**Kick-off memo: frame for a 3-inch FPV racing quadcopter**

A hobby distributor wants a bare frame for first-person-view racing. It sells to pilots and small drone builders, who fit their own motors, electronics, camera and battery. They crash often and repair at the field. We expect 2,000 frames a year.

**Must fit**
- Four upright motors, 145 mm apart on both diagonals, up to 19 mm in diameter. Each has four M2 screws on a 12 mm circle and a shaft clip that needs a 6 mm relief.
- Propellers of 76.2 mm, turning at least 10 mm above the motor seats. Blades must clear the frame by 1.5 mm.
- Two board stacks, each 27 mm square and 14 mm tall, on M2 holes 20 x 20 mm.
- A camera 19 mm wide with M2 side screws. Its tilt is set by hand and its lens needs guarding.
- A 100 g battery on a 15 or 16 mm strap, its seat at most 32 mm above the ground.

**Loads**
- 4 N of thrust per motor, bending its mount by no more than 0.5 mm.
- A 50 N knock on any motor mount or on the nose.
- 100 N from a hand pressing where the battery sits.
- The complete aircraft weighs about 240 g and climbs at about 7 g.

**Other targets**
- Bare frame: 50 g at most.
- A broken motor mount comes off with no more than four frame screws, with the boards left in place.
- Use is outdoors, in wet grass and grit.
- Retail price is about 25 dollars, so our factory cost must stay under 10 dollars.

We are a small hobby-hardware maker. Between our own shop and regular suppliers we can get printing, moulding, casting, turning, milling, sheet-metal work, circuit boards, cut sheet of most kinds and catalogue hardware.

The designer's answer:

**What the crashes and the thrust ask**

Four motors at 4 N lift 16 N. On a 240 g aircraft that is 16 / 0.24 = 67 m/s², or about 7 g. The battery then presses on its seat with 0.1 × 9.81 × 7 = 6.9 N. These loads are small. The 50 N knock and the 100 N hand set the strength, and the 0.5 mm limit sets the stiffness of the arms.

**Boards in line, battery low**

One tall stack would give the shortest body. It needs 28 mm of clear height. With arm screw heads, arm, lower plate and deck (1.65 + 3.2 + 2 + 2 mm), the battery would sit 36.9 mm up, over the 32 mm limit. So the stacks stand one behind the other, 30 mm apart, which leaves 3 mm between 27 mm boards. Standoffs 20 mm long put the top of the deck at 28.85 mm.

The boards set the length of the standoff pattern, 69 mm. Across, it is 28.5 mm. The rear board ends 1.6 mm before the standoffs.

**Keeping the blades off the body**

A square X, with arms at 45°, puts each motor 51.3 mm out in both directions. The blade circle would then overlap a standoff by 0.4 mm. At 40° from the cross axis the motors are 111 mm apart across and 93 mm along. The blades clear the standoffs by 2.0 mm and the deck's front corners by about 1.9 mm. Front and rear blades still pass 17 mm apart. The main plate's corner lobes reach under the discs, but their top is only 2 mm above the motor seats.

**Sheet, and which sheet**

A moulded body needs a tool. At 10,000 dollars, spread over 2,000 frames, that is 5 dollars each in the first year, half the cost limit. Flat plates need no tool and can be replaced singly.

Carbon laminate would be lighter and about three times as stiff. It also costs several times as much per sheet, conducts under the boards and shields aerials. I choose FR4, woven glass and epoxy without copper, at 20 GPa and 300 MPa. A circuit-board supplier drills and routs it to ±0.1 mm. The process asks for round inside corners; the smallest radius is 0.55 mm.

**Arms in pairs**

Four separate arms would save material in a crash, but an arm on one screw can swing, so each would need a second. One plate with all four arms would mean stripping the aircraft for any break. I join left and right arms by a bridge 6.4 to 9 mm wide. Two M3 screws hold each pair, and the same piece turned round serves the other end.

The shank tapers from 9 to 6.6 mm. Its root is 38 mm from the motor axis:

- Knock: 50 × 38 / (9 × 3.2² / 6) = 124 MPa in 3.2 mm sheet. In 2 mm sheet it would be 317 MPa, above the material's strength.
- Thrust: with a mean width of 7.8 mm, the shank bends 4 × 38³ / (3 × 20,000 × 21.3) = 0.17 mm. In 2 mm sheet it would be 0.7 mm.

The re-entrant outer corner at the root has a 3 mm radius to spread the stress.

A fore-and-aft knock on one motor loads the nearer screw with 50 × 69.8 / 28.5 = 122 N. At 0.7 N m the screw clamps with about 0.7 / (0.2 × 0.003) = 1,170 N. With friction of 0.15 on one face that holds 175 N, so the joint should not slip.

The pad's tip reaches 12.6 mm past the axis, 3.1 mm beyond a 19 mm motor, so in a blow along the arm it touches before the motor does.

**A camera cage without brackets**

Angle brackets would add pieces and screws. Two flat cheeks of 1.6 mm can instead stand between the plates, with tabs in both. They are 20.1 mm high between shoulders and the standoffs are 20 mm long, so the front screws clamp them.

Each cheek has one square-ended foot in the main plate, with 0.1 mm of play each way. The two deck tabs have about 0.2 mm each way before their corners meet the round slot ends, so a low blow on the nose reaches the feet first. At 25 N per foot, on about 1.6 × 1.5 mm of flat end, the pressure is about 10 MPa.

Two 19 mm crossbars set the camera's width and draw the feet against the inner walls of their slots. A slanted slot in each cheek lets the camera slide and tilt.

**The two long plates**

The main plate is 2 mm thick. If the full 16 N acted at mid-length, the moment would be 16 × 69 / 4 = 276 N mm. About 17 mm of width is left beside the windows, so the stress is about 24 MPa.

The deck is 2 mm thick too. Under 100 N in the middle, with its ends free to tilt, the moment is 1,725 N mm. At the front cross slot 14.2 mm of width is left, which gives 1,725 / (14.2 × 2² / 6) = 182 MPa. In 1.6 mm sheet it would be 285 MPa, and 347 MPa on sheet 0.15 mm under size, above the material's strength.

**What we buy**

Turning six spacers ourselves would cost an estimated 10 dollars a frame, the whole cost limit. Four M3 x 20 standoffs and two M2 x 19 crossbars are therefore catalogue parts. The arm screws are M3 x 10 and enter the standoffs by 4.8 mm. The deck screws are M3 x 6 and enter by 4.0 mm.

**Leads, assembly and field repair**

Motor leads run along the arms and enter between the plates. The battery lead can pass through the deck's arrow-shaped window.

The standoffs are screwed to the deck first. The cheeks and crossbars form the cage. The deck is turned over, the cage drops into its slots, the main plate goes on over the feet, and the arm pairs are screwed on last. Removable threadlocker is to keep the screws in; it isn't in the model yet.

Two screws from below free a broken pair while the other pair holds the main plate. Four screws lift the deck off the boards.

**Check against the brief**

- Motor spacing and seats: met, 145 mm on both diagonals; M2 on 12 mm, relief 6 mm.
- Blade clearance: met as drawn, about 1.9 mm at the deck's front corners against 1.5 mm; hole play and routing have still to be added up.
- Boards: met for 14 mm stacks. The lowest place is about 16 mm, under the cheeks' rear ends; elsewhere it is 20 mm.
- Camera: width met. The guard and the tilt range are to be tested, since a long or tilted camera may put its lens past the cheeks, and a square one may touch the crossbars. Both must be worked out once the distributor names a camera.
- Battery: seat met at 28.85 mm; the 18 mm strap slots take both straps.
- Thrust bending: to be tested. With the root's give I estimate 0.4 mm at the pad's tip.
- Knock on a motor mount: to be tested. The shank holds, but I estimate 248 MPa in the root's outer corner, and 273 MPa on thin sheet, so near 300 MPa that the corner needs a larger radius.
- Knock on the nose: to be tested, above all high on the cage, where the load on the deck tabs still needs a sum.
- Hand on the deck: to be tested, on thin sheet. At 0.2 mm under size the same sum gives 225 MPa. It leaves out the cheeks, whose shoulders carry the deck to 20 mm from its middle. From there to the rear standoffs is 20 + 34.5 = 54.5 mm. The worst place is then the rear cross slot, where 12.6 mm of width is left: the moment is 100 × 34.7 × 19.8 / 54.5 = 1,261 N mm and the stress 1,261 / (12.6 × 1.8² / 6) = 185 MPa. Both sums spread the stress evenly over the width, though, and it peaks at the ends of the slots; that peak must be calculated before release.
- Mass: met by estimate, under the 50 g limit. I first budgeted 38 g; glass and the 2 mm deck bring it to about 42 g (arms 14, other plates 18, metal 10).
- Repair: met, two frame screws of the four allowed.
- Wet grass and grit: to be tested. The blackened steel screws can rust and need a zinc coating.
- Cost: not costed; quotes must show that it stays under 10 dollars. Glass sheet, bought spacers and one arm piece for both ends serve it.

Three more weak spots stay open. A break on one side costs both arms of the pair, which the distributor has yet to be asked about. The arms' first vibration is estimated at 100 to 134 Hz, which the motors pass through as they speed up; the swing must be found and the shank widened to suit. In a few frames the tolerances will use up the cage's 0.1 mm of clamp; its tabs then still hold it captive, but the cheeks must stand taller.

design.py (build123d, millimetres) builds the pieces and their assembly, and ends with product, the parts list, where each made piece names the folder of its shop programs. Its other words: bodies: what moves as one, the first standing still; order: each copy with the way it comes from, and how far; carries: the load of its use; yearly: how many are made in a year; spec: the ratings, loads, sizes and flows of such a product; tools: tool points with their payload.

FILE: design.py
"""Frame kit of a 3-inch FPV racing quadcopter, 145 mm between the motors, sold bare.

A front and a rear pair of arms, each pair one flat piece, are screwed under a long main plate. Four knurled standoffs
carry the battery deck, which clamps the two tabbed cheeks of the camera cage onto the main plate. The nose points to -y.
"""
import math

from build123d import *


# Outlines and windows are lists of corners: (x, y, radius).

# ---- Layout
WHEELBASE = 145
DIAGONAL_ANGLE = 40  # from the x axis: a wide X, 111 across and 93 along
MOTOR_X = WHEELBASE / 2 * math.cos(math.radians(DIAGONAL_ANGLE))
MOTOR_Y = WHEELBASE / 2 * math.sin(math.radians(DIAGONAL_ANGLE))
POST_X, POST_Y = 14.25, 34.5  # standoffs, 28.5 x 69
ARM_T, MAIN_T, DECK_T, CHEEK_T = 3.2, 2, 2, 1.6
M3, M3_PITCH, M3_CLEAR = 3, 0.5, 3.2
M2, M2_PITCH, M2_CLEAR = 2, 0.4, 2.2
LAMINATE = "FR4"

# ---- Arm (the +x half of a pair)
ARM_SWEEP = 20  # the shank's angle from the x axis
MOTOR_PCD, SHAFT_RELIEF_D = 12, 6  # seat of a 1306 or 1407 motor: 4 x M2 on a 12 mm circle
# One side of shank and pad, along and across the arm from the motor's axis
PAD_SIDE = [(-10.8, 3.3, 2), (-5.5, 6.7, 3), (-0.5, 6.2, 3), (4, 7.5, 2), (12.6, 2, 1.5)]
ROOT_R = 3
SHANK_OUTER, SHANK_INNER = (-38, 4.5, ROOT_R), (-43.5, -4.7, ROOT_R)
HEART_TIP, HEART_CUSP = (10.6, 0, 0.9), (6.5, 0, 0.5)
HEART_SIDE = [(7.1, 3, 1), (5.4, 1.3, 0.9)]
ROOT_EAR = [(16.3, 40.3, 2.2), (13, 40.3, 2), (10, 37.8, 4)]  # round the standoff's screw
BRIDGE_INNER = (9, 32, 4)  # the bridge runs straight across under the main plate to the other arm
BRIDGE_CROWN = (0, 41.5, 7)  # its middle, where the two arms are one piece

# ---- Main plate (the +x half, from tail to nose)
MAIN_TAIL = (0, 42, 7)
MAIN_SIDE = [(9.5, 37, 6), (13.8, 40.8, 1.6), (15.6, 39.6, 1), (16.5, 37.9, 0.9), (20, 38.4, 1.6), (20, 29, 2),
             (15.4, 25, 7), (15.4, 10.6, 1), (14.4, 9.6, 1), (14.4, -7.6, 1), (15.4, -8.6, 1), (15.4, -26, 7),
             (20, -30, 2), (20, -39.6, 1.6), (16.2, -38.9, 0.9), (15.6, -42.6, 1.5), (13.6, -42.6, 1.2),
             (12, -41.6, 1.5), (10, -42.5, 2)]
STACK_HOLES = 20  # 20 x 20 M2 board pattern
STACK_Y, STACK_PITCH = 1.5, 30  # midway between the flight stack and the video stack; their distance
WINDOW_X = 2.5  # half the width of the spine
STACK_WINDOW = [(1.6, 0, 1), (8.6, -7.6, 1.3), (8.6, 7.6, 1.3)]  # about each stack's centre
MIDDLE_WINDOW = [(WINDOW_X, -8.6, 1), (8.2, -2, 2), (8.2, 2, 2), (WINDOW_X, 8.6, 1)]  # about STACK_Y
END_WINDOW = [(WINDOW_X, 23.6, 1), (8.4, 29, 1.2), (WINDOW_X, 38.6, 1)]  # from STACK_Y toward each end

# ---- Deck (the +x half, from tail to nose)
DECK_TAIL = (0, 37.8, 0.7)
DECK_SIDE = [(1.2, 36, 1), (10.1, 35, 1), (14.5, 37.8, 2), (16.8, 36.3, 2), (17.4, 33.4, 0.8), (14.6, 30.5, 1),
             (13.9, 26.6, 6), (15, 23, 1.2), (14, 21.6, 1), (14, 11.8, 0.9), (17, 11.4, 0.9), (17, -10.6, 1),
             (16, -11.6, 0.8), (14, -11.6, 0.9), (14, -22.2, 1), (15, -23.6, 1.2), (13.7, -28.8, 4), (15.2, -31.6, 2),
             (17.3, -33.6, 1.5), (17, -36, 1.5), (14.8, -37.6, 1.5)]
STRAP_X, STRAP_Y, STRAP_SLOT = 14.9, 0.4, (18, 2.2)  # for a 15 or 16 mm battery strap
CROSS_Y, CROSS_PITCH, CROSS_SLOT, CROSS_R = 6.8, 7.9, (15.4, 3.8), 1.7
CHEVRONS = [[(8.3, -8, 0.9), (1.5, -15, 1.2), (1.5, -20.8, 0.9), (8.3, -13.8, 1.2)],
            [(8.3, -16.5, 0.9), (1.5, -24.8, 1.2), (1.5, -28.4, 1), (8.3, -23.2, 1.2)]]
ARROW_TIP = (0, 16.8, 1.4)  # the battery's lead can pass here
ARROW_SIDE = [(6.9, 25.7, 0.9), (1.2, 26.6, 0.8), (1.2, 32.9, 1.1)]
TIE_X, TIE_Y, TIE_SLOT = 3.8, 32.5, (5.2, 2.1)  # a cable tie can pass here
GILL_X, GILL_Y, GILL_PITCH, GILL_ANGLE, GILL_SLOT = 10.4, 26, 3, 40, (4.6, 1.4)

# ---- Standoff: a stock M3 x 20 hobby spacer
POST_L, POST_D, POST_END_L = 20, 5.8, 5
WAIST_D, WAIST_CONE_L = 4.5, 1.5
POST_THREAD_L, POST_DRILL_L = 7, 8.5  # M3 in both ends

# ---- Crossbar: a stock M2 x 19 hobby spacer
BAR_L, BAR_D = 19, 3.7  # a 19 mm micro camera goes between the cheeks
BAR_THREAD_L, BAR_DRILL_L = 5.5, 7  # M2 in both ends

# ---- Standoff and crossbar alike
KNURL_PITCH, KNURL_HELIX = 0.8, 20  # diamond knurl
POST_KNURL, BAR_KNURL = 0.08, 0.06  # its depth, drawn shallow
SPACER_CHAMFER = 0.2
THREAD_LEAD_IN, DRILL_POINT = 0.3, 118

# ---- Cage cheek: corners are (y, height over the main plate, radius)
CHEEK_X = (BAR_L + CHEEK_T) / 2
CAGE_NIP = 0.1  # the cheeks stand so much taller than the standoffs, so that the deck's screws clamp them
SHOULDER_H = POST_L + CAGE_NIP
BARS = [(-42.2, 26.7), (-59.5, 2.2)]
CHEEK_NOSE = [(-42.8, 0, 0), (-42.8, -1.3, 0.4), (-50.3, -1.3, 12), (-56.4, 2.2, 0.9), (-58.7, -0.8, 2), (-62.5, 2, 2), (-60.4, 4.8, 0.9),
              (-64.6, 11, 14), (-65.5, 19.7, 7), (-51.2, 31.9, 5.5), (-40.4, 28.5, 2.3), (-38.4, 22, 3), (-38.4, SHOULDER_H, 0.7)]
CHEEK_BACK = [(-20, SHOULDER_H, 0.4), (-20, 17.5, 1), (-28.4, 16.2, 3), (-30, 5, 6), (-28, 0, 0.4)]
CHEEK_WINDOWS = {
    "upper front": [(-59.6, 20.2, 0.9), (-51.2, 18.2, 0.9), (-51.2, 27.8, 1)],
    "top": [(-49.7, 18.2, 0.7), (-43.8, 27, 0.9), (-49.7, 28.7, 1.2)],
    "upper middle": [(-47.6, 16.9, 0.9), (-39.2, 15, 0.9), (-43.2, 24.6, 1)],
    "lower front": [(-61.3, 14.9, 1), (-59.4, 9.8, 4), (-44.6, 0.4, 1), (-51.2, 13, 1.5)],
    "lower rear": [(-47.8, 11.8, 1.2), (-43.3, 3.1, 1.2), (-33.2, 3.1, 1.2), (-32.6, 9.2, 1.2)],
    "upper rear": [(-39.4, 16.8, 0.7), (-31.2, 12.6, 0.8), (-30, 16.8, 0.8)],
}
CAMERA_AT, CAMERA_SLOPE, CAMERA_SLOT = (-49.7, 15.1), -12, (23.2, M2_CLEAR)  # for the camera's M2 side screws
TAB_PLAY = 0.2  # of a tab in its slot, for the scatter of sheet and router
TAB_SLOT_W = CHEEK_T + TAB_PLAY
DECK_TABS = [(-24.5, 5.6), (-32.9, 4.6)]  # y and length of the round-ended slot
TAB_SHORT = 1.4  # a deck tab is so much shorter than its slot, so that its corners clear the round ends
FOOT_Y, FOOT_L, FOOT_H = -35, 6, 1.8  # the tab in the main plate, whose square ends take a blow on the nose
FOOT_SLOT_L = FOOT_L + TAB_PLAY
FOOT_SLOT_X = (BAR_L + TAB_SLOT_W) / 2  # the crossbars draw both feet against their slots' inner walls
FOOT_RELIEF_R = 0.55  # cutter relief in that slot's corners
TAB_LEAD_R = 0.3  # leads a tab into its slot
RELIEF_R = 0.7  # cutter relief beside the tabs and at the main plate's nose

# ---- Button head screws: M3 tightened to 0.7 N m, M2 to 0.2 N m
M3_HEAD, M2_HEAD = (5.7, 1.65, 2), (3.5, 1.3, 1.3)  # diameter, height, hexagon key
DECK_SCREW_L, ARM_SCREW_L, BAR_SCREW_L = 6, 10, 6

# ---- Heights: the frame stands on the heads of its arm screws
ARM_Z = M3_HEAD[1]
MAIN_Z = ARM_Z + ARM_T
POST_Z = MAIN_Z + MAIN_T
DECK_Z = POST_Z + POST_L
CAGE_Z = POST_Z - CAGE_NIP / 2  # the cheeks are drawn unsqueezed, with half of their nip in each plate

CORNERS = [(1, -1), (-1, -1), (-1, 1), (1, 1)]
POSTS = [(i * POST_X, j * POST_Y) for i, j in CORNERS]
MOTORS = [(i * MOTOR_X, j * MOTOR_Y) for i, j in CORNERS]
STACKS = [(0, STACK_Y - STACK_PITCH / 2), (0, STACK_Y + STACK_PITCH / 2)]


def rounded(corners):
    """A face from its corners (x, y, radius)."""
    with BuildSketch() as face:
        with BuildLine():
            FilletPolyline([c[:2] for c in corners], radius=[c[2] for c in corners], close=True)
        make_face()
    return face.sketch


def other_side(corners):
    """The corners mirrored in x, for the way back round an outline."""
    return [(-x, y, r) for x, y, r in reversed(corners)]


def other_edge(corners):
    """The corners mirrored in y, for the way back round an outline."""
    return [(x, -y, r) for x, y, r in reversed(corners)]


def on_arm(corners):
    """Corners given along and across the rear +x arm, in the frame's x and y."""
    c, s = math.cos(math.radians(ARM_SWEEP)), math.sin(math.radians(ARM_SWEEP))
    return [(MOTOR_X + u * c - v * s, MOTOR_Y + u * s + v * c, r) for u, v, r in corners]


def make_arm():
    """The two rear arms in one piece, about the frame's centre; turned round, it is the front pair. Two M3 screws hold it."""
    side = [BRIDGE_INNER, *on_arm([SHANK_INNER, *other_edge(PAD_SIDE)[::-1], *PAD_SIDE[::-1], SHANK_OUTER]), *ROOT_EAR]
    with BuildPart() as arm:
        extrude(rounded([*side, BRIDGE_CROWN, *other_side(side)]), amount=ARM_T, dir=(0, 0, 1))
        with BuildSketch():
            add(rounded(on_arm([HEART_TIP, *HEART_SIDE, HEART_CUSP, *other_edge(HEART_SIDE)])))
            with Locations((MOTOR_X, MOTOR_Y)):
                Circle(SHAFT_RELIEF_D / 2)
                with PolarLocations(MOTOR_PCD / 2, 4, start_angle=ARM_SWEEP + 45):
                    Circle(M2_CLEAR / 2)
            mirror(about=Plane.YZ)
        extrude(amount=ARM_T, mode=Mode.SUBTRACT)
        with Locations((0, POST_Y)), GridLocations(2 * POST_X, 0, 2, 1):
            Hole(M3_CLEAR / 2)
    return arm.part


def make_main_plate():
    """Carries the arms below, and the two board stacks, the standoffs and the cage above."""
    with BuildPart() as plate:
        extrude(rounded([MAIN_TAIL, *MAIN_SIDE, *other_side(MAIN_SIDE)]), amount=MAIN_T)
        with BuildSketch():
            with Locations(STACKS):
                add(rounded(STACK_WINDOW))
            with Locations((0, STACK_Y)):
                for window in (MIDDLE_WINDOW, END_WINDOW, other_edge(END_WINDOW)):
                    add(rounded(window))
            with Locations((FOOT_SLOT_X, FOOT_Y)):
                Rectangle(TAB_SLOT_W, FOOT_SLOT_L)
                with GridLocations(0, FOOT_SLOT_L - 2 * FOOT_RELIEF_R, 1, 2):
                    SlotCenterToCenter(TAB_SLOT_W, 2 * FOOT_RELIEF_R)
            mirror(about=Plane.YZ)
        extrude(amount=MAIN_T, mode=Mode.SUBTRACT)
        with Locations(STACKS), GridLocations(STACK_HOLES, STACK_HOLES, 2, 2):
            Hole(M2_CLEAR / 2)
        with Locations(POSTS):
            Hole(M3_CLEAR / 2)
    return plate.part


def make_deck():
    """Closes the body and carries the battery, whose strap runs through the two ears."""
    with BuildPart() as deck:
        extrude(rounded([DECK_TAIL, *DECK_SIDE, *other_side(DECK_SIDE)]), amount=DECK_T)
        with BuildSketch():
            with Locations((STRAP_X, STRAP_Y)):
                SlotOverall(*STRAP_SLOT, rotation=90)
            with Locations((TIE_X, TIE_Y)):
                SlotOverall(*TIE_SLOT, rotation=90)
            with Locations((GILL_X, GILL_Y)), GridLocations(0, GILL_PITCH, 1, 3):
                SlotOverall(*GILL_SLOT, rotation=GILL_ANGLE)
            for y, length in DECK_TABS:
                with Locations((CHEEK_X, y)):
                    SlotOverall(length, TAB_SLOT_W, rotation=90)
            for window in CHEVRONS:
                add(rounded(window))
            mirror(about=Plane.YZ)
            with Locations((0, CROSS_Y)), GridLocations(0, CROSS_PITCH, 1, 3):
                RectangleRounded(*CROSS_SLOT, CROSS_R)
            add(rounded([ARROW_TIP, *ARROW_SIDE, *other_side(ARROW_SIDE)]))
        extrude(amount=DECK_T, mode=Mode.SUBTRACT)
        with Locations(POSTS):
            Hole(M3_CLEAR / 2)
    return deck.part


def make_cage_cheek():
    """One side of the camera cage, lying flat: its x is the frame's y, and its y the height over the main plate."""
    tabs = [(y, slot - TAB_SHORT, SHOULDER_H, DECK_T - CAGE_NIP / 2) for y, slot in DECK_TABS] + [(FOOT_Y, FOOT_L, 0, FOOT_H)]
    with BuildPart() as cheek:
        with BuildSketch():
            add(rounded(CHEEK_NOSE + CHEEK_BACK))
            for y, length, seat, height in tabs:
                with Locations((y, seat)):
                    RectangleRounded(length, 2 * height, TAB_LEAD_R)
                    with GridLocations(length + 2 * RELIEF_R, 0, 2, 1):
                        Circle(RELIEF_R, mode=Mode.SUBTRACT)
            with Locations((CHEEK_NOSE[0][0] + RELIEF_R, 0)):
                Circle(RELIEF_R, mode=Mode.SUBTRACT)
            for window in CHEEK_WINDOWS.values():
                add(rounded(window), mode=Mode.SUBTRACT)
            with Locations(CAMERA_AT):
                SlotOverall(*CAMERA_SLOT, rotation=CAMERA_SLOPE, mode=Mode.SUBTRACT)
        extrude(amount=CHEEK_T)
        with Locations(BARS):
            Hole(M2_CLEAR / 2)
    return cheek.part


def tapped_end(thread, pitch, thread_l, drill_l):
    """The half section (radius, depth) of a blind tapped hole, from the drill's point out to its chamfered mouth."""
    core = (thread - pitch) / 2
    point = core / math.tan(math.radians(DRILL_POINT / 2))
    return [(0, drill_l + point), (core, drill_l), (core, thread_l), (thread / 2, thread_l),
            (thread / 2, THREAD_LEAD_IN), (thread / 2 + THREAD_LEAD_IN, 0)]


def knurled_rod(d, length, depth):
    """A rod on the z axis, covered with the four-sided teeth of a diamond knurl."""
    steps = 2 * round(math.pi * d / KNURL_PITCH)
    rows = round(2 * length * math.tan(math.radians(KNURL_HELIX)) / KNURL_PITCH)

    def point(i, k):
        """Tips and groove crossings take turns, round the rod and along it."""
        return Vector(d / 2 - depth * ((i + k) % 2), 0, length * k / rows).rotate(Axis.Z, 360 * i / steps)

    tips = [(i, k) for i in range(steps) for k in range(i % 2, rows + 1, 2)]
    flanks = [[point(i, k), point(i + a, k), point(i, k + b)] for i, k in tips for a, b in CORNERS if 0 <= k + b <= rows]
    ends = [[point(i, k) for i in range(steps)] for k in (0, rows)]
    return Solid(Shell([Face(Wire.make_polygon(corners)) for corners in flanks + ends]))


def spacer(d, length, knurl, hole, waist=()):
    """Bought: knurled rod that is chamfered and tapped alike at both ends, and perhaps turned down to a waist."""
    half = [*hole, (d / 2 - SPACER_CHAMFER, 0), (d / 2 + knurl, SPACER_CHAMFER + knurl), *waist]
    with BuildPart() as rod:
        add(knurled_rod(d, length, knurl))
        with BuildSketch(Plane.XZ):
            Polygon(*half, *[(r, length - z) for r, z in reversed(half)], align=None)
        revolve(axis=Axis.Z, mode=Mode.INTERSECT)
    return rod.part


def make_standoff():
    """Knurled at both ends, with a smooth waist."""
    waist = [(POST_D / 2 + POST_KNURL, POST_END_L - POST_KNURL), (WAIST_D / 2, POST_END_L + WAIST_CONE_L)]
    return spacer(POST_D, POST_L, POST_KNURL, tapped_end(M3, M3_PITCH, POST_THREAD_L, POST_DRILL_L), waist)


def make_crossbar():
    """Knurled over its whole length."""
    return spacer(BAR_D, BAR_L, BAR_KNURL, tapped_end(M2, M2_PITCH, BAR_THREAD_L, BAR_DRILL_L))


def button_screw(d, length, head_d, head_h, key):
    """Bought: a button head socket screw."""
    rim, crown, tip = 0.15 * head_h, 0.65 * key, 0.12 * d
    with BuildPart() as screw:
        with BuildSketch(Plane.XZ):
            with BuildLine():
                Polyline((crown, head_h), (0, head_h), (0, -length), (d / 2 - tip, -length), (d / 2, tip - length),
                         (d / 2, 0), (head_d / 2, 0), (head_d / 2, rim))
                RadiusArc((head_d / 2, rim), (crown, head_h), -0.6 * head_d)
            make_face()
        revolve(axis=Axis.Z)
        with BuildSketch(Plane.XY.offset(head_h)):
            RegularPolygon(key / 2, 6, major_radius=False)
        extrude(amount=-0.7 * head_h, mode=Mode.SUBTRACT)
    return screw.part


def make_deck_screw():
    return button_screw(M3, DECK_SCREW_L, *M3_HEAD)


def make_arm_screw():
    return button_screw(M3, ARM_SCREW_L, *M3_HEAD)


def make_crossbar_screw():
    return button_screw(M2, BAR_SCREW_L, *M2_HEAD)


if __name__ == "__main__":
    arm, main_plate, deck, cheek = make_arm(), make_main_plate(), make_deck(), make_cage_cheek()
    standoff, crossbar = make_standoff(), make_crossbar()
    deck_screw, arm_screw, bar_screw = make_deck_screw(), make_arm_screw(), make_crossbar_screw()
    assembly = Compound(children=[
        Location((0, 0, MAIN_Z)) * main_plate,  # Main plate-1
        Location((0, 0, ARM_Z), (0, 0, 180)) * arm,  # Arm-1
        Location((0, 0, ARM_Z)) * arm,  # Arm-2
        *[Location((x, y, ARM_Z), (180, 0, 0)) * arm_screw for x, y in POSTS],  # Arm screw
        *[Location((x, y, POST_Z)) * standoff for x, y in POSTS],  # Standoff
        *[Location((i * CHEEK_X - CHEEK_T / 2, 0, CAGE_Z), (90, 90, 0)) * cheek for i in (1, -1)],  # Cage cheek
        *[Location((-BAR_L / 2, y, CAGE_Z + z), (0, 90, 0)) * crossbar for y, z in BARS],  # Crossbar
        *[Location((i * (BAR_L / 2 + CHEEK_T), y, CAGE_Z + z), (0, i * 90, 0)) * bar_screw for i in (1, -1) for y, z in BARS],  # Crossbar screw
        Location((0, 0, DECK_Z)) * deck,  # Deck-1
        *[Location((x, y, DECK_Z + DECK_T)) * deck_screw for x, y in POSTS],  # Deck screw
    ])


def both_ends(d, pitch, depth, length):
    """The two tapped holes of a standoff or crossbar."""
    return [{"male": False, "d": d, "pitch": pitch, "from": [0, 0, a], "to": [0, 0, b]} for a, b in ((0, depth), (length, length - depth))]


def copies(name, *numbers):
    return [f"{name}-{n}" for n in numbers]


CARBON = "#45464b plastic"
UP, DOWN, AFT = [0, 0, 1], [0, 0, -1], [0, 1, 0]
THRUST_N, BATTERY_KG, FULL_THROTTLE_G = 4, 0.1, 7  # one 1407 motor at its peak; a four-cell pack; a 240 g build climbing
KNOCK_N, HAND_N = 50, 100  # on a pad or on the nose; on the deck

product = {
    "name": "FPV racing quadcopter frame, 145 mm, for 3-inch propellers",
    "yearly": 2000,
    "pieces": {
        "Arm": {"folder": "arm", "material": LAMINATE, "finish": CARBON},
        "Main plate": {"folder": "main_plate", "material": LAMINATE, "finish": CARBON},
        "Deck": {"folder": "deck", "material": LAMINATE, "finish": CARBON},
        "Cage cheek": {"folder": "cage_cheek", "material": LAMINATE, "finish": CARBON},
        "Standoff": {"bought": f"knurled aluminium standoff M3 x {POST_L}, female-female, waisted", "material": "aluminium 6061-T6",
                     "finish": "#a23cc0 anodised aluminium", "grams": 0.85, "threads": both_ends(M3, M3_PITCH, POST_THREAD_L, POST_L)},
        "Crossbar": {"bought": f"knurled aluminium standoff M2 x {BAR_L}, female-female", "material": "aluminium 6061-T6",
                     "finish": "#ff4fae anodised aluminium", "grams": 0.4, "threads": both_ends(M2, M2_PITCH, BAR_THREAD_L, BAR_L)},
        "Arm screw": {"bought": f"ISO7380 M3x{ARM_SCREW_L}", "finish": "blackened steel"},
        "Deck screw": {"bought": f"ISO7380 M3x{DECK_SCREW_L}", "finish": "blackened steel"},
        "Crossbar screw": {"bought": f"button head socket screw M2x{BAR_SCREW_L}", "material": "steel", "finish": "blackened steel", "grams": 0.2,
                           "threads": [{"male": True, "d": M2, "pitch": M2_PITCH, "from": [0, 0, 0], "to": [0, 0, -BAR_SCREW_L]}]},
    },
    # The kit is one rigid body. Motors, propellers, boards, camera, battery and their cables are the buyer's:
    # the frame gives the four upright rotor axes their seats, and the camera's tilt axis its slots.
    "bodies": {"frame": ["Main plate-1"]},
    "tools": [{"on": "Deck-1", "at": [0, STRAP_Y, DECK_Z + DECK_T], "payload_kg": BATTERY_KG}],
    "carries": [{"on": ["Deck-1"], "newtons": BATTERY_KG * 9.81 * FULL_THROTTLE_G}],
    # Each screw enters its thread as it is put, while one gripper holds the new piece. The deck with its standoffs is then
    # turned over and held by its edges: the cage drops into its slots, the cage's feet place the main plate, and the arms go on top.
    "order": [
        {"put": ["Deck-1"]},
        *[step for n in (1, 2, 3, 4) for step in ({"put": [f"Standoff-{n}"], "from": DOWN, "travel": 10},
                                                  {"put": [f"Deck screw-{n}"], "from": UP, "travel": 10})],
        {"group": "cage", "steps": [
            {"put": ["Cage cheek-2"]},
            *[step for n in (1, 2) for step in ({"put": [f"Crossbar-{n}"], "from": [1, 0, 0], "travel": 10},
                                                {"put": [f"Crossbar screw-{n + 2}"], "from": [-1, 0, 0], "travel": 10})],
            {"put": ["Cage cheek-1"], "from": [1, 0, 0], "travel": 10},
            {"put": copies("Crossbar screw", 1, 2), "from": [1, 0, 0], "travel": 10}]},
        {"put": ["@cage"], "from": DOWN, "travel": 35},
        {"put": ["Main plate-1"], "from": DOWN, "travel": 10},
        {"put": ["Arm-1"], "from": DOWN, "travel": 10},
        {"put": copies("Arm screw", 1, 2), "from": DOWN, "travel": 15},
        {"put": ["Arm-2"], "from": DOWN, "travel": 10},
        {"put": copies("Arm screw", 3, 4), "from": DOWN, "travel": 15},
    ],
    "spec": {
        "grams": 42,
        "mates": [["Main plate-1", f"holes {STACK_HOLES}"], *[[name, f"PCD {MOTOR_PCD}"] for name in copies("Arm", 1, 2)]],
        "loads": [*[{"on": name, "newtons": THRUST_N, "way": UP, "at": [x, y, MAIN_Z]} for name, (x, y) in zip(copies("Arm", 1, 1, 2, 2), MOTORS)],
                  {"on": "Arm-2", "newtons": KNOCK_N, "way": UP, "at": [*MOTORS[3], ARM_Z]},
                  {"on": "Arm-1", "newtons": KNOCK_N, "way": AFT, "at": [*MOTORS[0], MAIN_Z]},
                  {"on": "Crossbar-2", "newtons": KNOCK_N, "way": AFT},
                  {"on": "Deck-1", "newtons": HAND_N, "way": DOWN}],
    },
}
